Our dealers sell small robots to schools, training rooms and fair stands. They ask for a table-top six-axis arm with a gripper and a character face that lights up, so that it works like a factory robot and greets people while it does so.

1. Reach 350 mm from the base's turning axis to the wrist centre. Payload 0.5 kg at the tool face, with gripper and face counted in it.
2. It picks and stacks 25 mm wooden cubes, and returns to a taught point within 0.05 mm.
3. Every joint reaches 280 degrees a second, and the wrist joints 500.
4. The base turns at least 150 degrees each way.
5. On a stop or a power cut the loaded arm holds its pose.
6. The face reads as a face from 3 m, lights on command, and can nod and turn.
7. At most 9 kg, so that one person can carry it. Its fixed parts stand on 420 x 165 mm of table.
8. It runs from our existing controller, which stands apart and takes 200 V and 500 W in all.
9. Visitors cannot reach the drives' cables, and a controller fault must not twist them off.
10. The tool face takes our present tools: four M3 on a 24 mm circle, a 10 H7 pilot, and a 3 H7 pin hole on a 25 mm circle, 22.5 degrees from a screw.
11. Other tools need 24 V, signals and two 3 mm air tubes close to the wrist.
12. Use is indoors and dry.
13. We need 200 a year. It is a premium product: cost matters, but after accuracy and looks.
14. We mill, turn, cut and bend sheet, weld, paint and assemble. Suppliers cast, forge, mould, print, grind, harden, cut gears and make harnesses.

The designer's answer:

**What the load asks of each joint**

1. *The worst pose is level and stretched.* I estimate 1.2 kg for the lower arm, 0.8 for the elbow, 1.2 for the forearm and 0.3 for the wrist, with the 0.5 kg tool load centred 110 mm beyond the wrist axis. The shoulder then holds (1.2·0.08 + 0.8·0.165 + 1.2·0.255 + 0.3·0.33 + 0.5·0.44)·9.81 = 8.4 N m, and the elbow 2.9 N m. Bend and forearm roll hold up to 0.5·9.81·0.11 = 0.54 N m. Flange roll holds about 0.11 N m, from a 0.1 kg head whose face lies 114 mm off its axis.

2. *Links of 165 and 165 mm.* With the shoulder 20 mm ahead of the turning axis they give 20 + 165 + 165 = 350 mm.

**Gears without play, motors close to their joints**

3. *Strain wave gears.* A planetary gear with 5 arc minutes of play at the base would let the wrist wander 350·tan(5/60°) = 0.5 mm, ten times the target. I buy sizes 14, 11, 8 and 5 with crossed roller output bearings.

4. *Drives in the links.* Moving the elbow drive to the base would save at most 0.8·9.81·0.165 = 1.3 N m at the shoulder, and would bring belts through joints that must also pass the harness.

| Joint | Holds, N m | Rated / peak, N m | Brake, N m | Motor at top speed |
|---|---|---|---|---|
| Base | – | 10 / 36 | 0.3·101 = 30 | 315/6·101 = 5,300 rpm |
| Shoulder | 8.4 | 10 / 36 | 30 | 5,300 |
| Elbow | 2.9 | 4.5 / 9.9 | 0.15·81 = 12 | 420/6·81 = 5,670 |
| Forearm roll | 0.54 | 3.5 / 8.3 | 7.6 | 600/6·51 = 5,100 |
| Bend | 0.54 | 1.05 / 3 | 0.02·51·1.5 = 1.5 | 7,650 |
| Flange roll | 0.11 | 0.4 / 0.9 | 1.0 | 5,100 |

5. *A belt for the bend joint.* A motor behind its gear would end 76 mm from the arm's middle, where the cover ends at 46.5. The motor therefore lies across the forearm 61 mm behind the joint and drives it 16:24 through an 81-tooth belt. It slides 1 mm either way to set the belt.

**Two cheeks, and a way through for the harness**

6. *The lower arm holds each drum from both sides.* One cheek is screwed to the gear's output. The other carries a hollow journal in a 30 x 42 x 7 bearing, and the harness passes its 21.4 mm liner. A one-sided arm would need the harness inside a shaft turning at 5,300 rpm or more, with a guide tube and another seal at each joint. The arm is bowed backward so that the forearm can fold.

7. *Only forearm roll takes the harness through its motor.* A fixed 11/10 mm stainless tube keeps it off the spinning shaft. Five 2 mm leads, a 1.7 mm earth wire and two 3 mm air tubes fill (5·2² + 1.7² + 2·3²)/10² = 41 % of it.

8. *At the base the harness is a rolling band.* It lies in a ring in the base plate, turns over and returns under a nylon guide. Its leads bend at a radius of 15.4 mm, or 7.7 diameters. At the wrist a flat coil takes up 240 degrees of bend.

9. *Slim plugs, 5.2 x 4.2 mm.* The finished harness can be drawn through the joined arm, and one lead can be changed alone, save in the wrist's loom, whose three are bonded together.

10. *Padded stops one degree past the limits* guard the harness on five joints, and on flange roll the outside tool cable, which a controller fault could otherwise wind up. At the shoulder an 8 mm dowel takes 36/0.031 = 1,160 N from the drive, and a moving arm's blow on top. At the flange a sleeved 2 mm dowel meets the raised head of one gear screw; it takes 0.9/0.0135 = 67 N and leaves 325 degrees of turn.

**A face the wrist can carry**

11. *The head is fixed to the tool and gestures with the wrist.* A neck drive like that of the flange weighs about 0.1 kg before its frame. Gripper and head already take over 0.3 kg of the 0.5, so two neck drives would overload the arm.

12. *Two lit slots instead of a screen.* A screen needs a video line to the wrist. Two green lamps in series need two cores and 11 mA from a 24 V output.

13. *A bought electric gripper,* 40 N, so that a classroom needs no compressor. Its jaws open to 30 mm round a 25 mm cube.

**Making 200 a year**

- Sand castings, A356: base, turret, lower arm, elbow housing and forearm. They are hollow, so milling from solid would turn most of the metal to chips. They get 1.2 degrees of draft and 1.6 mm of stock on machined faces. The two seats of each joint are finished in one set-up.
- Turned or milled 6061-T6: base plate, pedestal, motor frames, gear caps and wrist body.
- Steel: C45 for small shafts, yokes, the lower arm's journals and stops; case-hardened 16MnCr5 for hollow shafts, whose seal tracks are ground.
- Sintered PA12: covers of 1.8 mm (wrist shells 1.6, tail cover 2.5), harness guides and most encoder caps. This number does not repay moulds, and undercuts cost nothing.
- Printed PETG: head shell, hood, face, ears and fingers.
- Cut steel sheet: cable box, lid, connector bracket and port plate.
- Bought: gears, frameless motors, spring brakes, absolute encoders, bearings, seals, belt, plugs, gripper and screws.

**Assembly and service**

1. Build and run each actuator on the bench.
2. Join base drive, pedestal, stop ring, carrier and turret; add the loop guide and shoulder drive.
3. Lay the tested harness on the base plate, set the cast column over it, and lower the turret while leading the plugs up.
4. Bolt the base to a bench, then fit the lower arm over the shoulder. Build forearm and wrist, join them to the elbow housing, and fit this into the arm.
5. Bond in the shoulder and elbow stop dowels.
6. Draw the plugs through both journals and the roll tube; plug, earth and tie each link, then close the covers.
7. Teach the encoder zeros in a fixture and test the brakes.
8. Bolt down, then fit cable box, gripper and head.

For service, every motor's plugs are reached under a lid or cover.

**Check against the brief**

1. Reach: met, 350 mm. Payload: met on rated torque by estimated masses; a little under 0.2 kg is left for the work.
2. Cubes: met, with 5 mm of opening to spare. Repeatability: to be tested.
3. Speed: met by gearing, 315 degrees a second at the slowest joints and 600 at the wrist; to be tested under load.
4. Base turn: the joint gives 170 degrees each way, but this is missed with the face and jaw sensors connected. Their two thin leads hang to the table with slack for work in front only. They must go back through the arm in a sixth 2 mm lead, which fills the roll tube to 41 + 4 = 45 %. In the base band it has to lie inside the other leads and bends at 15.4 - 2 = 13.4 mm; its life there is to be tested. Its way through the arm's ties, whose places are all taken, and a socket for it on the port plate have to be worked out.
5. Holding: met; the tightest margin is 1.5 against 0.54 N m, at the bend joint.
6. Face: lights, nods and turns; legibility at 3 m to be tested.
7. Mass: met by estimate, 8.05 kg. Table: met, 376.5 x 148 mm with the cable box. Neither figure counts the guard, which is to stand on the floor round the table, outside the arm's reach, and be carried apart.
8. Power: to be tested. The motors are rated at 2·(80 + 40 + 10) = 260 W and the 24 V rails at 60 W, but several joints accelerating at once draw more. Base, shoulder, elbow and rails alone could take 2·36·5.5 + 9.9·7.3 + 60 = 528 W, so the controller must cap their combined acceleration: drives and losses may take 500 - 60 = 440 W. This cap is still to be set, and the existing amplifiers and encoder bus checked against these motors.
9. Cables: missed at the gripper's cable, which visitors can reach until the stand has its guard. On the arm the other drive cables are enclosed, and stops guard them all; the controller's own cable must be laid out of reach. A full-speed run into a stop, the tool cable's slack at both ends of flange roll and the twisting life are to be tested.
10. Tool face: met, with four M3 on 24 mm, a 10 H7 pilot, and a 3 H7 pin hole on 25 mm, 22.5 degrees from a screw.
11. Services: met, on a slanted plate on the forearm, 77 mm from the wrist axis: 24 V at 1.5 A, two inputs, two outputs and two 3 mm air unions.
12. Dry indoor use: met; castings and cable box are painted, turned steel is blackened or stainless.
13. Cost: not costed; part prices and shop hours for 200 a year have to be worked out.
14. Processes: met as listed above, except that the eye board needs a circuit-board supplier, and the blackened steel parts a blackening shop.

Weak spots still open: a run into a stop at full speed spoils its pads. At the base the tool load alone brings 0.5·0.5·(0.46·5.5)² = 1.6 J, a mean of 1.6/0.0012 = 1,330 N even if the 1.2 mm pad is squeezed flat. Pads, stops and gears must be sized for the whole arm's blow. Only 1.7 mm of metal lies between the elbow's stop dowel and the journal's spot face; its strength under 9.9/0.0275 = 360 N and that blow is not shown. With gripper and head fitted, the controller's zones must keep them off forearm, base and table.

The worst is a hazard. Nothing keeps visitors from the gripper's cable, or from fingertips that the base alone swings at (0.35 + 0.04 + 0.12)·5.5 = 2.8 m/s. The stand needs a clear guard round the table, with an interlocked door. Its distance and height, and how its switch opens the controller's stop circuit, have to be worked out.

The model that follows has neither the guard nor the sixth lead. Both must be in it before release.

design.py (build123d, millimetres) builds the pieces and their assembly, and ends with product, the parts list, where each made piece names the folder of its shop programs. Its other words: bodies: what moves as one, the first standing still; joins: how the copies of a body hold; joints: a tree, each at 0 in the pose drawn; stops: copies that meet at the end of a range; couples: gears, screws, belts and cables; cables: drawn only; order: each copy with the way it comes from, and how far; show: about six seconds of the product at work; stands: false if it is held, hung or bolted down; mounted: what a wall, door or bench holds; yearly: how many are made in a year; spec: the ratings, loads, sizes and flows of such a product; drives: what moves each axis; tools: tool points with their payload. Part 1 of 5:

FILE: design.py
"""A miniature six-axis arm (0.5 kg, 350 mm reach) with an electric gripper and a printed character head.

Each link has its own frame on its joint: x across the arm, -y forward, z up.
"""

import math
from collections import namedtuple
from functools import cache

from build123d import *


# ---------------------------------------------------------------- axes

SHOULDER_OUT, SHOULDER_UP = 20, 103
ARM_LENGTH, FOREARM_LENGTH, FLANGE_DROP = 165, 165, 40
POSE = dict(S=4, L=23, U=13, R=0, B=10, T=0)
# The bare arm's ranges. With gripper and head on, the controller's zones must keep them off forearm, base and table.
LIMITS = dict(S=(-170, 170), L=(-85, 90), U=(-50, 90), R=(-140, 140), B=(-30, 210), T=(-185, 140))
SPEEDS = dict(S=315, L=315, U=420, R=600, B=600, T=600)

TABLE_TOP = 8.5  # the rear box's screws go this far into the table; their tips are the lowest point
BASE = Pos(0, 0, TABLE_TOP)
TURRET = BASE * Rot(0, 0, POSE["S"])
ARM = TURRET * Pos(0, -SHOULDER_OUT, SHOULDER_UP) * Rot(POSE["L"], 0, 0)
ELBOW = ARM * Pos(0, 0, ARM_LENGTH) * Rot(-POSE["U"], 0, 0)
FOREARM = ELBOW * Rot(0, -POSE["R"], 0)
WRIST = FOREARM * Pos(0, -FOREARM_LENGTH, 0) * Rot(-POSE["B"], 0, 0)
TOOL = WRIST * Pos(0, 0, -FLANGE_DROP) * Rot(0, 0, -POSE["T"])

# ---------------------------------------------------------------- shop sizes and drawing aids

PITCH = {1.6: 0.35, 2: 0.4, 2.5: 0.45, 3: 0.5, 4: 0.7, 5: 0.8, 6: 1}
CLEAR = {1.6: 1.8, 2: 2.4, 2.5: 2.9, 3: 3.4, 4: 4.5, 5: 5.5, 6: 6.6}
CAP_HEAD = {1.6: 3, 2: 3.8, 2.5: 4.5, 3: 5.5, 4: 7, 5: 8.5}
SUNK_HEAD = 2.24  # a countersunk head's diameter, in thread diameters
SLIP, WIDE_SLIP, PRESS, BOND = 0.05, 0.1, 0.03, 0.06  # on the diameter: play of a pilot and of a frame's flange, grip of a turned press fit, room for adhesive
SHAFT_FIT, PIN_FIT = 0.005, 0.02  # grip of a k5 seat on a bearing's inner ring, and of a reamed hole on its dowel
SLIDE_FIT, PILOT_FIT, RING_BOND = 0.005, 0.01, 0.02  # play of an H5 or h5 fit, of a g5 pilot, and of a seat for retaining compound; no bearing is tight on both rings
PIN_SLOT_PLAY, PIN_SLOT_RUN = 0.06, 1  # the second dowel of a pair enters a slot that points at the first: so much wider than the dowel, and so much longer than wide
LEAD_IN = 0.4
DRILL_POINT, REAM_STOCK, REAM_STOP = 0.18, 0.2, 0.6  # a 140 degree point, in diameters; what a reamer takes, and how far the drill goes past it
DRAFT = math.tan(math.radians(1.2))
STOCK = 1.6  # left on a casting's machined faces

UP, DOWN, RIGHT, LEFT, BACK, FRONT = (0, 0, 1), (0, 0, -1), (1, 0, 0), (-1, 0, 0), (0, 1, 0), (0, -1, 0)
Drilled = namedtuple("Drilled", "at d depth tap thread sink ream flat through", defaults=(0, 0, 0, False, False, True))


def facing(way, x=0, y=0, z=0):
    """A place whose z points that way; its x lies along y if that way is across the arm, else along x."""
    return Location(Plane((x, y, z), x_dir=BACK if way in (RIGHT, LEFT) else RIGHT, z_dir=way))


def bolt_circle(place, pcd, count, first=0, z=0):
    return [place * Rot(0, 0, first + 360 * k / count) * Pos(pcd / 2, 0, z) for k in range(count)]


def shifted(places, z):
    return [p * Pos(0, 0, z) for p in places]


def far_ends(places, depth):
    """The other mouths of through holes."""
    return [p * Pos(0, 0, -depth) * Rot(180, 0, 0) for p in places]


def tangents(circles, inset=0):
    """For each circle (x, y, r) of an outline: centre, radius, the normal at which the outline meets it, and its turn."""
    ways = []
    for (x0, y0, r0), (x1, y1, r1) in zip(circles, circles[1:] + circles[:1]):
        ways.append(math.atan2(y1 - y0, x1 - x0) - math.acos((r0 - r1) / math.hypot(x1 - x0, y1 - y0)))
    arcs = []
    for (x, y, r), a, b in zip(circles, ways[-1:] + ways, ways):
        turn = (b - a) % math.tau if r > 0 else -((a - b) % math.tau)
        short = max(0.4 + inset - r, 0) if r > 0 < inset else 0  # a corner that the inset would swallow keeps a small radius
        back = short and short / math.cos(turn / 2)
        arcs.append((x - back * math.cos(a + turn / 2), y - back * math.sin(a + turn / 2), r - inset + short, a, turn))
    return arcs


def outline(circles, inset=0):
    """The wire that a belt takes anticlockwise round circles (x, y, r); a negative r bends it inward."""
    arcs = [[(x + r * math.cos(a + turn * f), y + r * math.sin(a + turn * f), 0) for f in (0, 0.5, 1)] for x, y, r, a, turn in tangents(circles, inset)]
    return Wire([e for arc, following in zip(arcs, arcs[1:] + arcs[:1]) for e in (Edge.make_three_point_arc(*arc), Edge.make_line(arc[2], following[0]))])


def rounded(x0, x1, y0, y1, r):
    return [(x0 + r, y0 + r, r), (x1 - r, y0 + r, r), (x1 - r, y1 - r, r), (x0 + r, y1 - r, r)]


def pin_slot(d):
    """The slot for a dowel, along x."""
    return [(s * PIN_SLOT_RUN / 2, 0, (d + PIN_SLOT_PLAY) / 2) for s in (-1, 1)]


def on_rim(circles, y, z, x):
    """The place on a side outline nearest to (y, z), at x, pointing outward."""
    wire = outline(circles)
    spot = wire.closest_points(Vector(y, z, 0))[0]
    way = wire.tangent_at(spot)
    return Location(Plane((x, spot.X, spot.Y), x_dir=RIGHT, z_dir=(0, way.Y, -way.X)))


def prism(circles, z0, z1, inset=0, plane=Plane.XY):
    return Solid.extrude(Face(plane.offset(z0) * outline(circles, inset)), plane.z_dir * (z1 - z0))


def drafted(circles, levels, plane=Plane.XY):
    """An outline drawn through levels (height, inset), with straight flanks."""
    return Solid.make_loft([plane.offset(z) * outline(circles, inset) for z, inset in levels], ruled=True)


def block(x0, x1, y0, y1, z0, z1):
    return Solid.make_box(abs(x1 - x0), abs(y1 - y0), abs(z1 - z0), Plane((min(x0, x1), min(y0, y1), min(z0, z1))))


def rod(d, z0, z1, place=Location()):
    return Solid.make_cylinder(d / 2, abs(z1 - z0), Plane.XY.offset(min(z0, z1))).moved(place)


def chamfered(profile):
    """A lathe profile of corners (d, z) or (d, z, chamfer), as points (r, z)."""
    corners, points = [Vector(p[0] / 2, p[1]) for p in profile], []
    for k, p in enumerate(profile):
        beside = (corners[k - 1], corners[(k + 1) % len(profile)])
        points += [corners[k] + (q - corners[k]).normalized() * p[2] for q in beside] if len(p) > 2 else [corners[k]]
    return [(p.X, p.Y) for p in points]


def sector(inner, outer, first, last, z0, z1):
    section = Face(Wire.make_polygon([(inner, 0, z0), (outer, 0, z0), (outer, 0, z1), (inner, 0, z1)]))
    return Solid.revolve(section, last - first, Axis.Z).moved(Rot(0, 0, first))


def around(r, angle, z=0):
    return Rot(0, 0, angle) * Pos(r, 0, z)


def arc_groove(r, first, last, wide, z0, z1):
    """What a cutter sweeps on its way anticlockwise along an arc."""
    return sector(r - wide / 2, r + wide / 2, first, last, z0, z1).fuse(*(rod(wide, z0, z1, around(r, a)) for a in (first, last))).clean()


def turned(profile, place=Location()):
    section = Face(Wire.make_polygon([(r, 0, z) for r, z in chamfered(profile)]))
    return Solid.revolve(section, 360, Axis.Z).moved(place)


def tube(outer, inner, z0, z1):
    return [(inner, z0), (outer, z0), (outer, z1), (inner, z1)]


def seat(d, depth, place):
    """What a bored seat with its lead-in takes away, below a place."""
    return turned([(0, -depth), (d, -depth), (d, -LEAD_IN), (d + 2 * LEAD_IN, 0), (0, 0)], place)


def cut(*shapes):
    add(list(shapes), mode=Mode.SUBTRACT)


def bore(seats):
    """Cuts seats: place, diameter, depth, and whether it is a fit with a lead-in."""
    cut(*(seat(d, depth, place) if lead else rod(d, -depth, 0, place) for place, d, depth, lead in seats))


def tapped(places, m, thread, through=False):
    return [Drilled(p, round(m - PITCH[m], 2), thread if through else thread + 1.6 * PITCH[m], m, thread, through=through) for p in places]


def passing(places, m, depth):
    return [Drilled(p, CLEAR[m], depth) for p in places]


def sunk(places, m, depth):
    return [Drilled(p, CLEAR[m], depth, sink=round(SUNK_HEAD * m, 1)) for p in places]


def bored(places, d, depth):
    return [Drilled(p, d, depth, flat=True, through=False) for p in places]


def plain(places, d, depth):
    return [Drilled(p, d, depth) for p in places]


def reamed(places, d, depth, through=False):
    return [Drilled(p, d, depth, ream=True, through=through) for p in places]


def drill_size(h):
    return round(h.d - REAM_STOCK, 1) if h.ream else h.d


def drill(holes):
    """Cuts holes into the piece that is being built; each place is a mouth and points out of the metal."""
    tools = []
    for h in holes:
        mouth = h.sink or h.tap or h.d
        side = [(0, 0.6), (mouth, 0.6)]
        side += [(mouth, 0), (h.d, (h.d - mouth) / 2)] if h.sink else []
        if h.tap:
            side += [(h.tap, -h.thread - 0.3), (0, -h.thread - 0.3)] if h.through else [(h.tap, -h.thread), (h.d, -h.thread)]
        if not h.through:
            d, depth = drill_size(h), h.depth + REAM_STOP * h.ream
            side += [(h.d, -h.depth), (d, -h.depth)] * h.ream + [(d, -depth), (0, -depth - (0 if h.flat else DRILL_POINT * d))]
        elif not h.tap:
            side += [(h.d, -h.depth - 0.3), (0, -h.depth - 0.3)]
        tools.append(turned(side, h.at))
    cut(*tools)


def lathe_piece(profile, holes=()):
    with BuildPart() as piece:
        with BuildSketch(Plane.XZ):
            with BuildLine():
                Polyline(chamfered(profile), close=True)
            make_face()
        revolve(axis=Axis.Z)
        if holes:
            drill(holes)
    return piece.part


# ---------------------------------------------------------------- the motors' plugs, and cable ties
# Each motor's short tails end in two sockets, which snap into a wall from behind: one for the phases, and a twin for encoder and brake, where the bus comes in and goes on.
# Every lead ends in a slim plug that passes a 6 hole, so that the finished harness is drawn through the joints.
# Motor and signal plugs have their keys on neighbouring corners, and the user lead's has a groove between two full ones: either way up, none enters another kind's mouth.
# A wall stands on z = 0 with its face at x = 0. A socket's z = 0 is its mouth.

PLUG_WIDE, PLUG_THICK, PLUG_LONG, PLUG_PITCH, SOCKET_THICK, SOCKET_LONG, SOCKET_PROUD, LATCH = 5.2, 4.2, 4.5, 6.3, 6, 8, 4, 0.4  # a plug stands out as far as it goes in
Socket = namedtuple("Socket", "wide mouths key")
MOTOR_SOCKET, SIGNAL_SOCKET, USER_KEY = Socket(7, (0,), (1, -1)), Socket(7 + PLUG_PITCH, (PLUG_PITCH / 2, -PLUG_PITCH / 2), (-1, -1)), (1, 0)
KEY_SIZE = 1.1
WALL_THICK, WALL_HALF, WALL_HIGH, WALL_PLAY, SOCKET_UP, SOCKET_LANES = 1.5, 12.3, 7.6, 0.1, 3.2, (7.4, -4.2)
WALL_SOCKETS = [facing(RIGHT, SOCKET_PROUD, lane, SOCKET_UP) for lane in SOCKET_LANES]
TAIL_LANES, TAIL_SLOT = (5.5, -4.5, -8), (2.6, 3.6)  # the tails of motor, encoder and brake, side by side
HOLDER_FOOT, HOLDER_LONG = 1.5, 16
HOLDER_SCREWS = [Pos(x, 0, 0) for x in (-6.5, -12.5)]
TIE_WIDE, TIE_THICK, TIE_EYE = 2.5, 0.9, 1.2
Tie = namedtuple("Tie", "wide high m reach")  # the room in its loop; the screw in its eye, and how far the loop's middle lies from it
ARM_TIE, BAND_TIE, LEAD_TIE = Tie(9.6, 9.6, 3, 11.5), Tie(14, 5.4, 3, 13.5), Tie(2.8, 6, 2, 6.5)


def tie_middle(tie):
    """Where the harness passes, along y."""
    return Pos(tie.reach, 0, TIE_THICK + tie.high / 2)


def plug_bar(key, z0, z1, play=0):
    """One corner is missing, as a key, or (0) the middle of a narrow side."""
    x, y = PLUG_WIDE / 2 + play, PLUG_THICK / 2 + play
    across = (key[1] * (y - KEY_SIZE), key[1] * y) if key[1] else (play - KEY_SIZE / 2, KEY_SIZE / 2 - play)
    return prism(rounded(-x, x, -y, y, 1), z0, z1) - block(key[0] * (x - KEY_SIZE), key[0] * x, *across, z0, z1)


def plug_room(key):
    """A mouth, with the window for its plug's latch."""
    return plug_bar(key, -PLUG_LONG - 0.05, 0, 0.05) + block(-1.3, 1.3, 0, SOCKET_THICK / 2, -2.8, -1.5)


def make_motor_socket(kind):
    x, y = kind.wide / 2, SOCKET_THICK / 2
    with BuildPart() as socket:
        add(block(-x, x, -y, y, -SOCKET_LONG, 0))
        add([block(-x - 0.5, x + 0.5, -y, y, -SOCKET_PROUD - WALL_THICK - 1, -SOCKET_PROUD - WALL_THICK), block(-x - LATCH, x + LATCH, -1.5, 1.5, -SOCKET_PROUD, 1 - SOCKET_PROUD)])
        cut(*(plug_room(kind.key).moved(Pos(mouth, 0, 0)) for mouth in kind.mouths))
    return socket.part


def make_motor_plug(key):
    with BuildPart() as plug:
        add([plug_bar(key, -PLUG_LONG, PLUG_LONG), block(-1.1, 1.1, 0, PLUG_THICK / 2 + 0.05 + LATCH, -2.5, -1.5)])
    return plug.part


def socket_window(kind, place):
    x, y = kind.wide / 2 + WALL_PLAY, SOCKET_THICK / 2 + WALL_PLAY
    return block(-x, x, -y, y, -SOCKET_LONG, 0).moved(place)


def socket_windows(places):
    return [socket_window(kind, p) for kind, p in zip((MOTOR_SOCKET, SIGNAL_SOCKET), places)]


def socket_wall(end=WALL_HALF):
    return block(-WALL_THICK, 0, -WALL_HALF, end, 0, WALL_HIGH).cut(*socket_windows(WALL_SOCKETS))


def make_socket_holder():
    with BuildPart() as holder:
        add([block(-HOLDER_LONG, 0, -WALL_HALF, WALL_HALF, -HOLDER_FOOT, 0), socket_wall()])
        drill(sunk(HOLDER_SCREWS, 2, HOLDER_FOOT))
    return holder.part


def make_cable_tie(tie):
    """Drawn shut round the harness; its eye lies on z = 0."""
    near = tie.reach - tie.wide / 2 - TIE_THICK
    loop = rounded(near, 2 * tie.reach - near, 0, tie.high + 2 * TIE_THICK, 2.2)
    with BuildPart() as strap:
        add(prism([(0, 0, tie.m + 0.5), (near + 2, 0, TIE_WIDE / 2)], 0, TIE_EYE))
        add([prism(loop, -TIE_WIDE / 2, TIE_WIDE / 2, plane=Plane.XZ), block(near - 0.9, near + 0.5, -2.2, 2.2, 0, 3.5)])
        cut(prism(loop, -4, 4, TIE_THICK, Plane.XZ), rod(CLEAR[tie.m], 0, TIE_EYE))
    return strap.part


def make_plain_tie(room):
    """Drawn shut round an outline."""
    with BuildPart() as strap:
        add(prism(room, -TIE_WIDE / 2, TIE_WIDE / 2, -TIE_THICK))
        cut(prism(room, -TIE_WIDE, TIE_WIDE))
    return strap.part


LUG_THICK, LUG_LONG, LUG_HIGH = 0.8, 9.5, 2.6


def make_earth_lug():
    """A toothed ring; its barrel points along x and takes the wire that comes and the wire that goes on."""
    with BuildPart() as lug:
        add([prism([(0, 0, 3), (5, 0, 2)], 0, LUG_THICK), prism(rounded(-2.2, 2.2, 0, LUG_HIGH, 1), 5, LUG_LONG, plane=Plane.YZ)])
        cut(rod(3.2, 0, LUG_THICK))
    return lug.part


# ---------------------------------------------------------------- actuators
# From the load side: output bearing, hat-type strain wave gear, a wall with two shaft bearings and a seal,
# frameless motor, spring brake, encoder. z = 0 is the frame's face under the gear; the output is toward +z.

Gear = namedtuple("Gear", "size d pcd m screws ring length pitch_d out_d out_pcd out_m out_screws pilot spigot wave_from wave_to boss")
GEAR_14 = Gear(14, d=70, pcd=64, m=3, screws=6, ring=16.5, length=23.5, pitch_d=35.6, out_d=50, out_pcd=44, out_m=3, out_screws=6, pilot=38, spigot=56, wave_from=15, wave_to=21.1, boss=28)
GEAR_11 = Gear(11, d=58, pcd=52, m=2.5, screws=6, ring=12.5, length=19.5, pitch_d=28, out_d=41, out_pcd=35, out_m=2.5, out_screws=6, pilot=30, spigot=45, wave_from=11, wave_to=15.7, boss=26)
GEAR_8 = Gear(8, d=44, pcd=39, m=2, screws=6, ring=9.5, length=15, pitch_d=20.3, out_d=33, out_pcd=27.5, out_m=2, out_screws=6, pilot=22, spigot=33, wave_from=8.6, wave_to=12.6, boss=14)
GEAR_5 = Gear(5, d=33, pcd=28, m=2, screws=4, ring=8.5, length=13, pitch_d=12.8, out_d=22.5, out_pcd=18.4, out_m=2, out_screws=4, pilot=14, spigot=23, wave_from=6.6, wave_to=10.6, boss=11.2)
GEAR_PILOT_DEPTH, GEAR_THREAD, GEAR_PIN_D, GEAR_PIN_AT = 2, 5.5, 2.5, 30
GEAR_SPIGOT, SPIGOT_RIM, RELIEF_FLOOR, DIAPHRAGM = 1, 1.2, 0.3, 1.3  # a frame centres its gear by a narrow rim; inside it the flexing diaphragm has 1 of room
GEAR_KEEPER_AT = 90  # two more screws keep the gear on its frame while the actuator is handled

Motor = namedtuple("Motor", "d gap_d bore slots poles top stack ends housing")
MOTOR_50 = Motor(d=50, gap_d=35, bore=26, slots=18, poles=20, top=-7.5, stack=8, ends=3.8, housing=56)
MOTOR_40 = Motor(d=40, gap_d=25.5, bore=17, slots=12, poles=14, top=-7.5, stack=8, ends=3.6, housing=46)
MOTOR_20 = Motor(d=20, gap_d=10.6, bore=4, slots=6, poles=8, top=-6, stack=12, ends=2.4, housing=23.4)
AIR_GAP, ROTOR_OVER, HOUSING_PLAY = 0.4, 1, 0.6

FRAME_WALL, FRAME_FLANGE, FRAME_END, FRAME_BOSS, FRAME_LIP_D = 3, 4, -37, 9.5, 18.6
SHAFT_TAIL, SHAFT_BORE, SHAFT_END, SHAFT_SHOULDER = 14.5, 12, -31.5, 19
SHAFT_BEARING, FRONT_BEARING = (15, 21, 4), (17, 23, 4)  # 6702 and 6703
REAR_JOURNAL, SEAL_TRACK, FRONT_JOURNAL = SHAFT_BEARING[0] + SHAFT_FIT, FRONT_BEARING[0] - 0.03, FRONT_BEARING[0] + SHAFT_FIT
# A shaft's bearings are pressed on by their inner rings, each up to a shoulder. The front one is bonded in its seat, and the compound cures once the turning gear has centred the cam.
# The rear one slides in its seat, and a wave washer loads the pair.
WAVE_GAP, WASHER_SQUEEZE = 0.6, 0.1
WaveWasher = namedtuple("WaveWasher", "bearing sheet free force")
SHAFT_WAVE_WASHER = WaveWasher(SHAFT_BEARING, sheet=0.25, free=1.45, force=15)
REAR_BEARING = -FRAME_WALL - WAVE_GAP
REAR_SHOULDER, FRONT_SEAT = REAR_BEARING + SHAFT_BEARING[2], FRAME_BOSS - FRONT_BEARING[2]
SEAL_D, SEAL_WIDTH, SEAL_AT, SEAL_GRIP = 21, 3, 2, 0.25
WAVE_FLANGE_D, WAVE_PCD, WAVE_PILOT, WAVE_WEB, WAVE_NOSE = 23, 18, 14, 2.2, 1.5  # the hub of size 14 takes three screws
CAM_BORE, CAM_FLAT, ROLL_NOSE_D, ROLL_NOSE_END = 15, 7.05, 14, 19.3  # size 11 has no room for screws inside its flexible bearing: its plain cam is bonded on two flats
CAM_FLAT_PLAY = 0.07  # at each flat, filled by the compound; the round seat centres the cam
YOKE_NOSE, HUB_D, HUB_SQUARE, HUB_END, HUB_PCD, HUB_SCREW_AT = 16.2, 22, 18, -29.5, 18.3, -25.5
BRAKE_TOP, BRAKE_BACK, BRAKE_STEP, BRAKE_DISC, BRAKE_SCREW_AT = -20, -29, 1, (-22.7, -21.2), -26
ENCODER_D, ENCODER_HOLE, ENCODER_PCD, ENCODER_AT, ENCODER_THICK, CODE_DISC_D = 31, 13, 32, -33, 1.6, 27
READING_GAP, CODE_SCREW_HEAD = 1, 3  # the disc's screws are sunk, so that nothing comes nearer to it than the reading head
NOTCH_TURN, NOTCH_HALF, NOTCH_TOP = 180, 12.5, -22  # the tails of S leave through this notch in the large frame; a tongue of the nylon cap fills it
TAIL_INSET, TAILS_AT, CAP_THICK = 2.5, -33.8, 1.6
LEAD_WAY_D, LEAD_WAY_TURN, LEAD_WAY_DEPTH = 12, 162, 3.5  # a groove in the pedestal, in which the tails lie while the actuator goes in or out
CAP_WALL = facing(DOWN, 3, 0, FRAME_END)  # the sockets of L and U face along the actuator's x
SADDLE_AT, SADDLE_HALF, SADDLE_LONG, SADDLE_HIGH, SADDLE_BAR = -16.6, 1.8, 6.4, 6.4, 1  # from that wall: a bridge to which the harness is tied
SADDLE_TIE = CAP_WALL * facing(RIGHT, SADDLE_AT, 0, SADDLE_HIGH)
SADDLE_TIE_ROOM = [(-SADDLE_HALF, -SADDLE_BAR, 0.02), (SADDLE_HALF, -SADDLE_BAR, 0.02), (4.6, 1.5, 1.5), (4.6, 7.7, 1.5), (-4.6, 7.7, 1.5), (-4.6, 1.5, 1.5)]
GUIDE_D, GUIDE_BORE, GUIDE_END, GUIDE_NOSE = 11, 10, -36.7, (15, -39.5, 12.6)  # the tube that keeps the harness off the shaft of R; its cap's nose: diameter, end, mouth

SMALL_FLANGE, SMALL_END, SMALL_BOSS, SMALL_SLOT, SLOT_WIDE = 3, -33.7, 6, 2, 2.5
SMALL_SHAFT_D, SMALL_SHAFT_END, SMALL_SHAFT_TIP, SMALL_SHAFT_FLAT, SMALL_COLLAR_D = 4, -32, 11, 1.6, 5.4
SMALL_JOURNAL, SMALL_TAIL, SMALL_COLLAR = SMALL_SHAFT_D + SHAFT_FIT, SMALL_SHAFT_D - 0.02, 0.6
SMALL_BEARING, SMALL_BORE = (4, 9, 4), 7.6  # 684
SMALL_WAVE_WASHER = WaveWasher(SMALL_BEARING, sheet=0.1, free=0.95, force=6)
SMALL_BRAKE_TOP, SMALL_DISC, SMALL_HUB, SMALL_READER_END, SMALL_CAP_END, SMALL_TAIL_AT = -21, (-23, -22), 6, -34, -41.5, 7.6
SMALL_SOCKETS = [facing(DOWN, 0, s * 4.4, SMALL_CAP_END - SOCKET_PROUD) for s in (-1, 1)]
SMALL_CAP_SCREWS = [facing(DOWN, s * 8.4, 0, SMALL_CAP_END) for s in (1, -1)]
SUPPORT_BEARING, BEND_BEARING, RING_FLANGE = (30, 42, 7), (20, 32, 7), 1.5  # F6806 and F6804; a flange is as thick as it stands out


def flange_d(bearing):
    return bearing[1] + 2 * RING_FLANGE


def mounting_places(gear, place=Location(), z=0):
    return bolt_circle(place, gear.pcd, gear.screws, 180 / gear.screws * (gear is GEAR_5), z)


def keeper_places(gear, place=Location(), z=0):
    return bolt_circle(place, gear.pcd, 2, GEAR_KEEPER_AT, z) if gear.size > 8 else []


def output_places(gear, place=Location(), z=0):
    return bolt_circle(place, gear.out_pcd, gear.out_screws, 0, gear.length + z)


def wave_places(z=0):
    return bolt_circle(Location(), WAVE_PCD, 3, 0, GEAR_14.wave_from + z)


def brake_screw_places(motor, sink=0.15):
    return [Rot(0, 0, a) * facing(RIGHT, motor.housing / 2 - sink, 0, BRAKE_SCREW_AT) for a in (90, 270)]


def encoder_places(z):
    return bolt_circle(facing(DOWN), ENCODER_PCD, 3, 0, -z)


def gear_holes(gear, z, depth):
    return passing(mounting_places(gear, z=z) + keeper_places(gear, z=z), gear.m, depth)


def roller_track(gear, play):
    middle, half = (gear.ring + 3) / 2 + 0.3, gear.size / 10 + 0.4
    return [(gear.out_d + 0.3 * (not play), middle - half - play), (gear.out_d - 1.2 * half - 2 * play, middle), (gear.out_d + 0.3 * (not play), middle + half + play)]


def make_flexspline(gear):
    inner, top = gear.pitch_d - 0.9, gear.wave_to + 0.3
    return lathe_piece([(inner, DIAPHRAGM), (gear.spigot, DIAPHRAGM), (gear.spigot, 0), (gear.d, 0, 0.3), (gear.d, 2.4), (gear.spigot, 2.4), (gear.spigot, 1.8),
                        (gear.pitch_d, 1.8), (gear.pitch_d, top), (inner, top)], gear_holes(gear, 2.4, 2.4))


def make_output_bearing(gear):
    bore = gear.out_d + 0.3
    return lathe_piece([(bore, 2.4), *roller_track(gear, 0), (bore, gear.ring), (gear.d, gear.ring, 0.3), (gear.d, 2.4)], gear_holes(gear, gear.ring, gear.ring))


def output_pin(gear, place=Location()):
    return place * around(gear.out_pcd / 2, GEAR_PIN_AT, gear.length)


def make_circular_spline(gear):
    """The bearing's inner ring, toothed inside; it is the output."""
    teeth, step = gear.pitch_d + 0.1, gear.length - GEAR_PILOT_DEPTH
    holes = bored(output_places(gear), gear.out_m, GEAR_THREAD) + bored([output_pin(gear)] * (gear is GEAR_8), GEAR_PIN_D + 0.01, 3)
    return lathe_piece([(teeth + 1.5, 3), (gear.out_d, 3), *roller_track(gear, 0.04), (gear.out_d, gear.length, 0.3), (gear.pilot, gear.length, 0.2), (gear.pilot, step),
                        (teeth, step), (teeth, gear.wave_from), (teeth + 1.5, gear.wave_from - 1)], holes)


def make_wave_generator(gear):
    cam, z0, z1 = gear.pitch_d - 1, gear.wave_from, gear.wave_to
    with BuildPart() as wave:
        if gear is GEAR_14:
            add(turned([(WAVE_PILOT, z0), (cam, z0, 0.4), (cam, z1, 0.3), (WAVE_FLANGE_D, z1), (WAVE_FLANGE_D, z0 + WAVE_WEB), (WAVE_PILOT, z0 + WAVE_WEB)]))
            drill(passing(wave_places(WAVE_WEB), 2, WAVE_WEB))
        else:
            add(turned([(0, z0), (cam, z0, 0.3), (cam, z1, 0.3), (0, z1)]))
            cut(rod(CAM_BORE, z0, z1).cut(*cam_flats(CAM_FLAT_PLAY)) if gear is GEAR_11 else d_bore(z0 - 1, z1 + 1))
    return wave.part


def cam_flats(play=0):
    return [block(s * (CAM_FLAT + play), s * SHAFT_SHOULDER, -5, 5, GEAR_11.wave_from, ROLL_NOSE_END) for s in (1, -1)]


def d_bore(z0, z1):
    return rod(SMALL_SHAFT_D + RING_BOND, z0, z1) - block(SMALL_SHAFT_FLAT + 0.02, 3, -3, 3, z0, z1)


def make_stator(motor):
    low = motor.top - motor.stack
    with BuildPart() as stator:
        add(turned(tube(motor.d, motor.gap_d, low, motor.top)))
        with PolarLocations(motor.gap_d / 2, motor.slots):
            add(block(-1, 1, -0.5, 0.5, low, motor.top), mode=Mode.SUBTRACT)
    return stator.part


def make_winding(motor):
    """One of the two rings of end turns, standing on z = 0."""
    outer, inner = motor.d - 3, motor.gap_d + 2.2
    with BuildPart() as winding:
        add(turned([(inner, 0), (outer, 0), (outer, motor.ends, 0.7), (inner, motor.ends, 0.7)]))
        with PolarLocations((outer + inner) / 4, motor.slots):
            add(block(-motor.d / 8, motor.d / 8, -0.35, 0.35, motor.ends / 3, motor.ends), mode=Mode.SUBTRACT)
    return winding.part


def make_end_cup(motor):
    """It insulates a ring of end turns from frame and brake, and the front one is the stator's stop."""
    high, bore = -FRAME_WALL - motor.top, motor.d - 2.8
    return lathe_piece([(bore, 0), (motor.d, 0), (motor.d, high, 0.3), (motor.gap_d, high), (motor.gap_d, motor.ends + 0.1), (bore, motor.ends + 0.1)])


def rotor_span(motor):
    return motor.top - motor.stack - ROTOR_OVER, motor.top + ROTOR_OVER


def make_rotor(motor):
    outer, (z0, z1) = motor.gap_d - 2 * AIR_GAP, rotor_span(motor)
    with BuildPart() as rotor:
        add(turned(tube(outer, motor.bore + RING_BOND * (motor is MOTOR_20), z0, z1)))
        with PolarLocations(outer / 2, motor.poles):
            add(block(-1.2, 1, -0.25, 0.25, z0, z1), mode=Mode.SUBTRACT)
        if motor is MOTOR_20:
            add(turned(tube(SMALL_COLLAR_D, motor.bore + RING_BOND, z1, REAR_BEARING)))
    return rotor.part


def bearing_seats(outer, front, between, mouth):
    """From the front: the bonded seat, the corners between the two, and the sliding seat with room for the wave washer."""
    return [(outer[0] + RING_BOND, front, 0.3), (outer[0] + RING_BOND, between[0][1]), *between, (outer[1] + SLIDE_FIT, between[-1][1]), (outer[1] + SLIDE_FIT, mouth, 0.3)]


def small_bearing_seats(front, rear, mouth):
    _, outer, width = SMALL_BEARING
    return bearing_seats((outer, outer), front, [(SMALL_BORE, front - width), (SMALL_BORE, rear + width + WAVE_GAP)], mouth)


def make_wave_washer(kind):
    """It stands on the rear bearing's outer ring, drawn a little higher than its gap."""
    bore, outer, _ = kind.bearing
    wave, turns = (WAVE_GAP + WASHER_SQUEEZE - kind.sheet) / 2, [math.radians(a) for a in range(0, 360, 10)]
    rims = [Edge.make_spline([(d / 2 * math.cos(a), d / 2 * math.sin(a), wave * (1 + math.cos(3 * a)) - WASHER_SQUEEZE / 2) for a in turns], periodic=True)
            for d in (outer - 0.4 * (outer - bore), outer - 0.2)]
    with BuildPart() as washer:
        extrude(Face.make_surface_from_curves(*rims), kind.sheet, UP)
    return washer.part


def spigot(gear, boss):
    """From the flange's face over the spigot to the top of the bearings' boss."""
    return [(gear.spigot - PILOT_FIT, 0), (gear.spigot - PILOT_FIT, GEAR_SPIGOT, 0.2), (gear.boss, GEAR_SPIGOT), (gear.boss, boss, 0.2)]


def relief(gear):
    """The two diameters of the hollow under a gear's diaphragm."""
    return gear.boss, gear.spigot - 2 * SPIGOT_RIM


def gear_frame(gear, profile, holes):
    with BuildPart() as frame:
        add(lathe_piece(profile, holes))
        cut(turned(tube(*relief(gear), RELIEF_FLOOR, GEAR_SPIGOT)))
    return frame.part


def frame_profile(gear, motor):
    """A lip between the two shaft bearings stops the seal on one side and the wave washer on the other."""
    between = [(SEAL_D, FRONT_SEAT, 0.2), (SEAL_D, SEAL_AT), (FRAME_LIP_D, SEAL_AT), (FRAME_LIP_D, REAR_SHOULDER + WAVE_GAP)]
    return [*bearing_seats((FRONT_BEARING[1], SHAFT_BEARING[1]), FRAME_BOSS, between, -FRAME_WALL), (motor.d + BOND, -FRAME_WALL), (motor.d + BOND, BRAKE_TOP),
            (motor.d + BRAKE_STEP, BRAKE_TOP), (motor.d + BRAKE_STEP, FRAME_END, LEAD_IN), (motor.housing, FRAME_END, LEAD_IN), (motor.housing, -FRAME_FLANGE),
            (gear.d - WIDE_SLIP, -FRAME_FLANGE, LEAD_IN), (gear.d - WIDE_SLIP, 0, 0.3), *spigot(gear, FRAME_BOSS)]


def hub_screw(r):
    return facing(LEFT, -r, 0, HUB_SCREW_AT)


def frame_holes(gear, motor):
    """The yoke's set screw is reached through the large frame's notch, or through a hole in the medium one."""
    wall = (motor.housing - motor.d) / 2
    return (passing(mounting_places(gear), gear.m, FRAME_FLANGE) + tapped(keeper_places(gear), gear.m, FRAME_FLANGE, True) + sunk(brake_screw_places(motor), 2, wall)
            + plain([hub_screw(motor.housing / 2)] * (motor is MOTOR_40), 4, wall))


def notch(play=0):
    return block(0, 40, play - NOTCH_HALF, NOTCH_HALF - play, FRAME_END, NOTCH_TOP - play).moved(Rot(0, 0, NOTCH_TURN))


def lead_way(motor, drive):
    """The middle of the groove in an actuator's seat, on the face under its flange."""
    return drive * Rot(0, 0, LEAD_WAY_TURN) * Pos((motor.housing + HOUSING_PLAY - LEAD_WAY_D) / 2 + LEAD_WAY_DEPTH, 0, -FRAME_FLANGE)


def make_large_frame():
    with BuildPart() as frame:
        add(gear_frame(GEAR_14, frame_profile(GEAR_14, MOTOR_50), frame_holes(GEAR_14, MOTOR_50)))
        cut(notch())
    return frame.part


def make_medium_frame():
    return gear_frame(GEAR_11, frame_profile(GEAR_11, MOTOR_40), frame_holes(GEAR_11, MOTOR_40))


def shaft_profile(nose):
    """From the tail to the front bearing's shoulder, and on through the corners of a nose. The front bearing slips over the seal's track."""
    return [(SHAFT_BORE, SHAFT_END, 0.2), (SHAFT_TAIL, SHAFT_END, 0.3), (SHAFT_TAIL, REAR_BEARING), (REAR_JOURNAL, REAR_BEARING + 0.5), (REAR_JOURNAL, REAR_SHOULDER),
            (SEAL_TRACK, REAR_SHOULDER, 0.3), (SEAL_TRACK, FRONT_SEAT), (FRONT_JOURNAL, FRONT_SEAT + 0.2), (FRONT_JOURNAL, FRAME_BOSS), (SHAFT_SHOULDER, FRAME_BOSS), *nose,
            (SHAFT_BORE, nose[-1][1], 0.2)]


HUB_PILOT, CAM_SEAT, ROLL_TRACK = WAVE_PILOT - SLIDE_FIT, CAM_BORE - RING_BOND, ROLL_NOSE_D - SLIDE_FIT
LARGE_NOSE = [(SHAFT_SHOULDER, FRAME_BOSS + 0.5), (WAVE_FLANGE_D, FRAME_BOSS + 0.5, 0.3), (WAVE_FLANGE_D, GEAR_14.wave_from, 0.3), (HUB_PILOT, GEAR_14.wave_from),
              (HUB_PILOT, GEAR_14.wave_from + WAVE_NOSE, 0.3)]
ELBOW_NOSE = [(SHAFT_SHOULDER, GEAR_11.wave_from, 0.2), (CAM_SEAT, GEAR_11.wave_from), (CAM_SEAT, GEAR_11.wave_to, 0.3)]
ROLL_NOSE = [*ELBOW_NOSE[:-1], (CAM_SEAT, GEAR_11.wave_to, 0.1), (ROLL_TRACK, GEAR_11.wave_to), (ROLL_TRACK, ROLL_NOSE_END, 0.3)]

SHAFT_SEATS = [(REAR_JOURNAL, REAR_BEARING, REAR_SHOULDER), (SEAL_TRACK, REAR_SHOULDER, FRONT_SEAT), (FRONT_JOURNAL, FRONT_SEAT, FRAME_BOSS)]  # ground: diameter, from, to


def hollow_shaft_holes():
    return tapped(wave_places(), 2, 3.5)


def make_hollow_shaft():
    return lathe_piece(shaft_profile(LARGE_NOSE), hollow_shaft_holes())


def flatted_shaft(nose):
    with BuildPart() as shaft:
        add(lathe_piece(shaft_profile(nose)))
        cut(*cam_flats())
    return shaft.part


def make_elbow_shaft():
    return flatted_shaft(ELBOW_NOSE)


def make_roll_shaft():
    """Its long nose runs in the seal that keeps the gear's grease out of the bore."""
    return flatted_shaft(ROLL_NOSE)


def yoke_profile(motor):
    """It carries the magnets, and its nose stands against the rear bearing. It is bonded and has a set screw: a press would overstrain the thin shaft."""
    (z0, z1), bore = rotor_span(motor), SHAFT_TAIL + BOND
    shoulder = [(HUB_D, z0 - 2), (motor.bore + 2, z0 - 2, 0.3), (motor.bore + 2, z0)] if motor.bore > HUB_D else [(HUB_D, z0)]
    return [(bore, HUB_END, 0.2), (HUB_D, HUB_END, LEAD_IN), *shoulder, (motor.bore - BOND, z0), (motor.bore - BOND, z1 - LEAD_IN), (YOKE_NOSE, z1), (YOKE_NOSE, REAR_BEARING), (bore, REAR_BEARING, 0.2)]


def hub_outline(play=0):
    """The square that drives the brake's disc; the turned hub rounds off its corners."""
    reach = (HUB_SQUARE / 2 + play - 0.5) * math.sqrt(2)
    return [(x * reach, y * reach, 0.5) for x, y in ((1, 0), (0, 1), (-1, 0), (0, -1))]


def code_disc_screws(z):
    return bolt_circle(facing(DOWN), HUB_PCD, 2, 90, -z)


def yoke_holes():
    return tapped(code_disc_screws(HUB_END), 1.6, 3.7) + tapped([hub_screw(HUB_D / 2)], 2, (HUB_D - SHAFT_TAIL) / 2, True)


def make_yoke(motor):
    with BuildPart() as yoke:
        add(lathe_piece(yoke_profile(motor), yoke_holes()))
        cut(rod(HUB_D + 1, HUB_END, BRAKE_TOP) - prism(hub_outline(), HUB_END, BRAKE_TOP))
    return yoke.part


def make_large_yoke():
    return make_yoke(MOTOR_50)


def make_medium_yoke():
    return make_yoke(MOTOR_40)


def tail_spots(motor):
    """Where the tails of motor, encoder and brake come out of their parts, seen from the front."""
    rim = motor.d / 2 - TAIL_INSET
    return [(-math.sqrt(r**2 - lane**2), -lane) for r, lane in zip((rim, ENCODER_D / 2 - 2, rim), TAIL_LANES)]


def make_brake(motor):
    """Pressure plate, armature and field core; three posts on the core carry the encoder's reader."""
    outer, bore, (z0, z1), (x, y) = motor.d + BRAKE_STEP - 0.04, HUB_D + 0.6, BRAKE_DISC, tail_spots(motor)[0]
    with BuildPart() as brake:
        add(turned([(bore, BRAKE_BACK), (outer, BRAKE_BACK), (outer, BRAKE_TOP), (bore, BRAKE_TOP), (bore, z1 + 0.05),
                    (motor.d - 9, z1 + 0.05), (motor.d - 9, z0 - 0.05), (bore, z0 - 0.05)]))
        add([rod(4, 0, ENCODER_AT - BRAKE_BACK, p) for p in encoder_places(ENCODER_AT)])
        cut(block(-motor.d, x + 0.9, y - 2, y + 2, BRAKE_BACK, BRAKE_TOP))  # way for the motor's tail
        drill(bored(encoder_places(ENCODER_AT), 2, 5.5) + bored(brake_screw_places(motor, (motor.housing - outer) / 2), 2, 4.5))
    return brake.part


def make_brake_disc(motor):
    with BuildPart() as disc:
        add(rod(motor.d - 10, *BRAKE_DISC))
        cut(prism(hub_outline(0.03), HUB_END, 0) & rod(HUB_D + 0.6, HUB_END, 0))
    return disc.part


def make_code_disc():
    """The shaft's end centres it, and it is screwed to the yoke's face."""
    holes = [h._replace(sink=CODE_SCREW_HEAD) for h in passing(code_disc_screws(SHAFT_END), 1.6, HUB_END - SHAFT_END)]
    return lathe_piece(tube(CODE_DISC_D, SHAFT_TAIL + PILOT_FIT, SHAFT_END, HUB_END), holes)


def make_encoder_reader():
    back = ENCODER_AT - ENCODER_THICK
    with BuildPart() as reader:
        add([rod(ENCODER_D, back, ENCODER_AT), *(rod(5, 0, ENCODER_THICK, p) for p in encoder_places(ENCODER_AT))])
        add(block(-2.5, 2.5, 11.2, 13.7, ENCODER_AT, SHAFT_END - READING_GAP))  # the reading head
        cut(rod(ENCODER_HOLE, back, ENCODER_AT))
        drill(passing(encoder_places(back), 2, ENCODER_THICK))
    return reader.part


def encoder_cap(motor, walled):
    """With walled it carries the sockets and a saddle for the harness; without, the tails leave through its tongue."""
    bore, inside, (long, wide) = motor.d + BRAKE_STEP, FRAME_END + CAP_THICK, TAIL_SLOT
    with BuildPart() as cap:
        add(turned([(0, FRAME_END), (bore - 0.5, FRAME_END), (bore - 0.5, inside, LEAD_IN), (0, inside)]))
        if motor is MOTOR_50:
            add(turned([(bore - 4, FRAME_END), (motor.housing - 0.2, FRAME_END), (motor.housing - 0.2, NOTCH_TOP), (bore + 0.4, NOTCH_TOP), (bore + 0.4, inside), (bore - 4, inside)]) & notch(0.25))
        add([rod(5, 0, FRAME_END - ENCODER_AT + ENCODER_THICK, p) for p in encoder_places(FRAME_END)])
        if walled:
            ends = (SADDLE_AT - SADDLE_LONG / 2, SADDLE_AT + SADDLE_LONG / 2)
            saddle = block(*ends, -SADDLE_HALF, SADDLE_HALF, 0, SADDLE_HIGH) - block(SADDLE_AT - 1.6, SADDLE_AT + 1.6, -wide, wide, 2, SADDLE_HIGH - SADDLE_BAR)
            add([socket_wall().moved(CAP_WALL), saddle.moved(CAP_WALL)])
            cut(*(block(x - long / 2, x + long / 2, y - wide / 2, y + wide / 2, FRAME_END, inside) for x, y in tail_spots(motor)))
        else:
            cut(*(block(-motor.d, 0, y0, y1, inside, TAILS_AT + 2) for y0, y1 in ((-8.5, -2.5), (2, 10))))
        drill(sunk(encoder_places(FRAME_END), 2, 3))
    return cap.part


def make_base_encoder_cap():
    return encoder_cap(MOTOR_50, False)


def make_large_encoder_cap():
    return encoder_cap(MOTOR_50, True)


def make_medium_encoder_cap():
    return encoder_cap(MOTOR_40, True)


def roll_cap_profile():
    """It centres the far end of the guide tube in the frame, and its flared mouth covers the tube's edge."""
    outer, top, bush, (nose, end, mouth) = MOTOR_40.d + BRAKE_STEP - SLIP, ENCODER_AT - ENCODER_THICK, GUIDE_D + WIDE_SLIP, GUIDE_NOSE
    return [(mouth, end), (nose, end, LEAD_IN), (nose, FRAME_END), (outer, FRAME_END), (outer, top, LEAD_IN), (bush, top, 0.6), (bush, GUIDE_END - 0.3), (GUIDE_BORE, GUIDE_END - 0.3),
            (GUIDE_BORE, FRAME_END - 0.6), (GUIDE_BORE + 0.7, end + 0.9)]


def roll_cap_holes():
    thick = ENCODER_AT - ENCODER_THICK - FRAME_END
    return sunk(encoder_places(FRAME_END), 2, thick) + plain([facing(DOWN, x, y, FRAME_END) for x, y in tail_spots(MOTOR_40)], 3.8, thick)


def make_roll_encoder_cap():
    return lathe_piece(roll_cap_profile(), roll_cap_holes())


def make_seal(shaft, bore):
    outer, lip = bore + SEAL_GRIP, shaft - SEAL_GRIP
    return lathe_piece([(lip, 0.4), (shaft + 1.6, 0), (outer, 0), (outer, SEAL_WIDTH), (bore - 1.2, SEAL_WIDTH), (bore - 1.2, 0.9), (shaft + 1.6, 0.9), (shaft + 1.6, 2.6), (lip, 2.2)])


def make_shaft_plug():
    """It keeps the gear's grease out of the shaft's bore, where no harness passes."""
    outer = SHAFT_BORE + SEAL_GRIP
    return lathe_piece([(0, -1.2), (outer - 2.4, -1.2), (outer - 2.4, -4), (outer, -4, 0.4), (outer, 0), (0, 0)])


def small_frame_profile():
    gear, motor = GEAR_5, MOTOR_20
    return [*small_bearing_seats(SMALL_BOSS, REAR_BEARING, -FRAME_WALL), (motor.d + BOND, -FRAME_WALL), (motor.d + BOND, SMALL_END, 0.3),
            (motor.housing, SMALL_END, 0.3), (motor.housing, -SMALL_FLANGE), (gear.d - SLIP, -SMALL_FLANGE, 0.3), (gear.d - SLIP, 0, 0.3), *spigot(gear, SMALL_BOSS)]


def small_frame_holes():
    return passing(mounting_places(GEAR_5), GEAR_5.m, SMALL_FLANGE)

def slot_places(place=Location(), z=0):
    """The two slots on which the motor of B slides to tighten its belt."""
    return [place * Pos(0, s * GEAR_5.pcd / 2, z) for s in (1, -1)]


def sliding_outline(d):
    return [(s * SMALL_SLOT / 2, 0, d / 2) for s in (-1, 1)]


def make_small_frame():
    with BuildPart() as frame:
        add(gear_frame(GEAR_5, small_frame_profile(), small_frame_holes()))
        cut(*(prism(sliding_outline(SLOT_WIDE), -SMALL_FLANGE, 0).moved(p) for p in slot_places()))
    return frame.part


def pinion_shaft_profile(end, step, collar, tip, tail=SMALL_TAIL):
    """Behind the step the shaft is ground smaller, so that the bearings slip over it."""
    relief = [(tail, step), (SMALL_JOURNAL, step)] * (tail < SMALL_JOURNAL)
    return [(0, end), (tail, end, 0.3), *relief, (SMALL_JOURNAL, collar - SMALL_COLLAR), (SMALL_COLLAR_D, collar - SMALL_COLLAR), (SMALL_COLLAR_D, collar),
            (SMALL_SHAFT_D, collar), (SMALL_SHAFT_D, tip, 0.3), (0, tip)]


def small_shaft_profile(tail=SMALL_TAIL):
    return pinion_shaft_profile(SMALL_SHAFT_END, REAR_BEARING, GEAR_5.wave_from, SMALL_SHAFT_TIP, tail)


def make_small_shaft():
    with BuildPart() as shaft:
        add(lathe_piece(small_shaft_profile()))
        cut(block(SMALL_SHAFT_FLAT, 3, -3, 3, GEAR_5.wave_from, SMALL_SHAFT_TIP), block(SMALL_SHAFT_FLAT, 3, -3, 3, SMALL_SHAFT_END, SMALL_BRAKE_TOP))
    return shaft.part


def small_tail_way(z0, z1, inner):
    return block(-2, 2, -MOTOR_20.d, -inner, z0, z1)


def make_small_brake():
    (z0, z1), outer, bore = SMALL_DISC, MOTOR_20.d, SMALL_HUB * math.sqrt(2) + 0.2
    with BuildPart() as brake:
        add(turned([(bore, BRAKE_BACK), (outer, BRAKE_BACK), (outer, SMALL_BRAKE_TOP, 0.3), (bore, SMALL_BRAKE_TOP), (bore, z1 + 0.05), (outer - 6.8, z1 + 0.05), (outer - 6.8, z0 - 0.05), (bore, z0 - 0.05)]))
        cut(small_tail_way(BRAKE_BACK, SMALL_BRAKE_TOP, SMALL_TAIL_AT - 0.8))
        drill(bored(shifted(SMALL_CAP_SCREWS, SMALL_CAP_END - BRAKE_BACK), 1.6, 4.5))
    return brake.part


def small_hub_outline():
    return rounded(-SMALL_HUB / 2, SMALL_HUB / 2, -SMALL_HUB / 2, SMALL_HUB / 2, 0.8)


def make_small_brake_hub():
    """It stands against the end of the shaft's flat."""
    with BuildPart() as hub:
        add(prism(small_hub_outline(), HUB_END, SMALL_BRAKE_TOP))
        cut(d_bore(HUB_END, SMALL_BRAKE_TOP))
    return hub.part


def make_small_brake_disc():
    with BuildPart() as disc:
        add(rod(MOTOR_20.d - 7.4, *SMALL_DISC))
        cut(prism(small_hub_outline(), *SMALL_DISC, -0.03))
    return disc.part


def make_small_encoder_hub():
    """It holds the magnet, and stands against the brake's hub."""
    with BuildPart() as hub:
        add(rod(7.5, SMALL_SHAFT_END - 0.7, HUB_END))
        cut(d_bore(SMALL_SHAFT_END - 0.1, HUB_END))
    return hub.part


def make_small_encoder_reader():
    with BuildPart() as reader:
        add(rod(MOTOR_20.d, SMALL_READER_END, BRAKE_BACK))
        cut(rod(8.5, SMALL_READER_END + 0.8, BRAKE_BACK), *(small_tail_way(SMALL_READER_END, BRAKE_BACK, 3.5).moved(Rot(0, 0, a)) for a in (0, 180)))
        drill(passing(shifted(SMALL_CAP_SCREWS, SMALL_CAP_END - SMALL_READER_END), 1.6, BRAKE_BACK - SMALL_READER_END))
    return reader.part


def make_small_cap():
    """Its two screws hold it and the reader on the brake; its end is the sockets' wall."""
    with BuildPart() as cap:
        add(turned([(0, SMALL_CAP_END), (MOTOR_20.housing, SMALL_CAP_END, LEAD_IN), (MOTOR_20.housing, SMALL_READER_END), (0, SMALL_READER_END)]))
        cut(*(prism(rounded(-x, x, y, 7.7, 0.3), SMALL_CAP_END + WALL_THICK, SMALL_READER_END) for x, y in ((6, -8.6), (7.3, 1.2))), *socket_windows(SMALL_SOCKETS))
        drill(passing(SMALL_CAP_SCREWS, 1.6, SMALL_READER_END - SMALL_CAP_END))
    return cap.part


# The wrist bend gear has no motor behind it: a belt turns its input shaft. The motor slides 1 either way on its slots to set the belt.
INPUT_CAP, INPUT_BOSS, INPUT_END = 2.5, 8, -7.5
BELT_PITCH, BELT_TEETH, BELT_WIDTH, PULLEY_WIDTH, MOTOR_TEETH, INPUT_TEETH = 2, 81, 3, 4.4, 16, 24


def input_cap_profile():
    gear = GEAR_8
    return [*small_bearing_seats(INPUT_BOSS, -INPUT_CAP, -INPUT_CAP), (gear.d, -INPUT_CAP, LEAD_IN), (gear.d, 0, 0.3), *spigot(gear, INPUT_BOSS)]


def input_cap_holes():
    return passing(mounting_places(GEAR_8), GEAR_8.m, INPUT_CAP)


def make_input_cap():
    return gear_frame(GEAR_8, input_cap_profile(), input_cap_holes())


def input_shaft_profile(tail=SMALL_TAIL):
    return pinion_shaft_profile(INPUT_END, -INPUT_CAP, GEAR_8.wave_from, GEAR_8.length - GEAR_PILOT_DEPTH, tail)


def make_input_shaft():
    with BuildPart() as shaft:
        add(lathe_piece(input_shaft_profile()))
        cut(block(SMALL_SHAFT_FLAT, 3, -3, 3, GEAR_8.wave_from, GEAR_8.length), block(SMALL_SHAFT_FLAT, 3, -3, 3, INPUT_END, -INPUT_CAP))
    return shaft.part


def pulley_radius(teeth):
    return teeth * BELT_PITCH / math.tau - 0.25


def make_pulley(teeth, hub=0):
    """The one with a hub has no outer flange, so that the belt slides on and off."""
    r, flange = pulley_radius(teeth), 0.5
    with BuildPart() as pulley:
        with BuildSketch():
            Circle(r)
            with PolarLocations(r - 0.15, teeth):
                Circle(0.6, mode=Mode.SUBTRACT)
        extrude(amount=PULLEY_WIDTH)
        add([rod(2 * r + 2.4, 0, flange), rod(SMALL_COLLAR_D, -hub, 0) if hub else rod(2 * r + 2.4, PULLEY_WIDTH - flange, PULLEY_WIDTH)])
        cut(d_bore(-2, PULLEY_WIDTH + 1))
    return pulley.part


def make_belt():
    """Its back and cords; the teeth lie in the pulleys' grooves."""
    wheels = [(0, 0, pulley_radius(INPUT_TEETH)), (BELT_SPAN, 0, pulley_radius(MOTOR_TEETH))]
    with BuildPart() as belt:
        add(prism(wheels, 0, BELT_WIDTH, -0.7))
        cut(prism(wheels, 0, BELT_WIDTH))
    return belt.part


# ---------------------------------------------------------------- base

PLATE_THICK, PLATE_HALF, PLATE_FRONT, PLATE_STEP, PLATE_R, TAIL_HALF, TAIL_END = 10, 62, -40, 34, 57.5, 49, 133.5
PLATE_CORNER, PLATE_FILLET, BASE_COUNTERBORE = 4, 6, 3.5
TRENCH_HALF, TRENCH_END, TRENCH_DEPTH, GATE_HALF = 13.5, 100, 6, 11  # for the tails and sockets of the first axis
GALLERY, GALLERY_DEPTH, COLUMN_GATE = (37, 52.5), 3, (-36, 15, 0, 22)  # a ring in the plate in which the harness of S rolls, and its way in through the column
COLUMN_R, COLUMN_TOP, BASE_WALL, TAIL_TOP, TAIL_CORNER, TAIL_WALL, CAST_GAP = 57, 34, 4, 37, 13, 2.5, 1.1
FOOT_HALF, FOOT_FRONT, FOOT_BACK, FOOT_TOP, FOOT_NOTCH, FOOT_EDGE = 61, -39.5, 33, 17, 6, 2
CORNER_RECESS_D, CORNER_RECESS = 8, 2.5
MARK_TURN, MARK_D, MARK_DEEP, MARK_HIGH = 282, 3, 0.4, (2, 8)  # the zero marks of S, on base and turret
SIDE_SCREW_Y, SIDE_SCREW_Z = (64, 126), 15.5
S_DRIVE = Pos(0, 0, 39) * Rot(0, 0, -90)
PEDESTAL_D, PEDESTAL_PCD, PEDESTAL_SPIGOT, PEDESTAL_RECESS, PEDESTAL_GATE = 73, 66.5, 61, 2, 8
PEDESTAL_TOP = S_DRIVE.position.Z - FRAME_FLANGE
PEDESTAL_BORE, PEDESTAL_WAY = MOTOR_50.housing + 1, PEDESTAL_TOP - PLATE_THICK - PEDESTAL_GATE + 3

TRENCH = rounded(-TRENCH_HALF, TRENCH_HALF, 12, TRENCH_END, 6)
PEDESTAL_SCREWS = bolt_circle(facing(DOWN), PEDESTAL_PCD, 6)
BASE_SCREWS = [facing(DOWN, s * x, y) for s in (1, -1) for x, y in ((50.5, -28.5), (55, 26))]
BASE_PINS = [facing(UP, s * 55.5, -20, PLATE_THICK) for s in (1, -1)]
BASE_PIN_D, BASE_PIN_ROOM = 4, 4.2  # how deep their hole and slot go into the column
CORNER_RECESSES = [facing(UP, s * x, y, PLATE_THICK) for s in (1, -1) for x, y in ((59, -37.5), (60, 32.5))]
TABLE_BOLTS = [facing(DOWN, s * x, y) for s in (1, -1) for x, y in ((45, -35), (40, 110))]  # M6, from under the table
BASE_TIE, BASE_LUG = Pos(-36.5, 66, PLATE_THICK), Pos(-33.5, 119, PLATE_THICK) * Rot(0, 0, -90)
BASE_HOLDER = Pos(0, 80, PLATE_THICK - TRENCH_DEPTH + HOLDER_FOOT) * Rot(0, 0, 90)  # it lies open from above once the tail cover is off
TAB_SCREWS = [Pos(s * 36, y, PLATE_THICK) for s in (1, -1) for y in (82, 94)]  # of the connector bracket
EARTH_SCREW = facing(RIGHT, TAIL_HALF, 114, 5.5)
SIDE_SCREWS = [facing(way, way[0] * TAIL_HALF, y, SIDE_SCREW_Z) for way in (RIGHT, LEFT) for y in SIDE_SCREW_Y]


def plate_outline():
    with BuildSketch() as plan:
        Circle(PLATE_R)
        add(Face(outline(rounded(-PLATE_HALF, PLATE_HALF, PLATE_FRONT, PLATE_STEP, PLATE_CORNER))))
        add(Face(outline(rounded(-TAIL_HALF, TAIL_HALF, 0, TAIL_END, PLATE_CORNER))))
        fillet([v for v in plan.vertices() if abs(v.Y - PLATE_FRONT) < 0.01 and abs(v.X) < 50 or abs(v.Y - PLATE_STEP) < 0.01 and abs(v.X) < 50], PLATE_FILLET)
    return plan.sketch


def base_plate_seats():
    depth = PEDESTAL_RECESS + 0.5
    return [(Pos(0, 0, PLATE_THICK), PEDESTAL_SPIGOT, depth, True), (Pos(0, 0, PLATE_THICK - depth), PEDESTAL_BORE, PLATE_THICK - depth + 0.3, False),
            *((p, CORNER_RECESS_D, CORNER_RECESS, False) for p in CORNER_RECESSES)]


def holder_seats(holder):
    return [holder * p * Pos(0, 0, -HOLDER_FOOT) for p in HOLDER_SCREWS]


def base_plate_holes():
    return (sunk(PEDESTAL_SCREWS, 3, PLATE_THICK) + bored(BASE_SCREWS, 6, BASE_COUNTERBORE) + passing(BASE_SCREWS, 3, PLATE_THICK)
            + tapped(TABLE_BOLTS, 6, PLATE_THICK, True) + reamed(BASE_PINS, BASE_PIN_D - PIN_FIT, 6) + tapped([EARTH_SCREW], 3, 7) + tapped([BASE_TIE, BASE_LUG, *TAB_SCREWS], 3, 6.5)
            + tapped(far_ends(holder_seats(BASE_HOLDER), PLATE_THICK - TRENCH_DEPTH), 2, PLATE_THICK - TRENCH_DEPTH, True))


def make_base_plate():
    with BuildPart() as plate:
        extrude(plate_outline(), PLATE_THICK)
        bore(base_plate_seats())
        cut(prism(TRENCH, PLATE_THICK - TRENCH_DEPTH, PLATE_THICK), turned(tube(2 * GALLERY[1], 2 * GALLERY[0], PLATE_THICK - GALLERY_DEPTH, PLATE_THICK)))
        drill(base_plate_holes())
    return plate.part
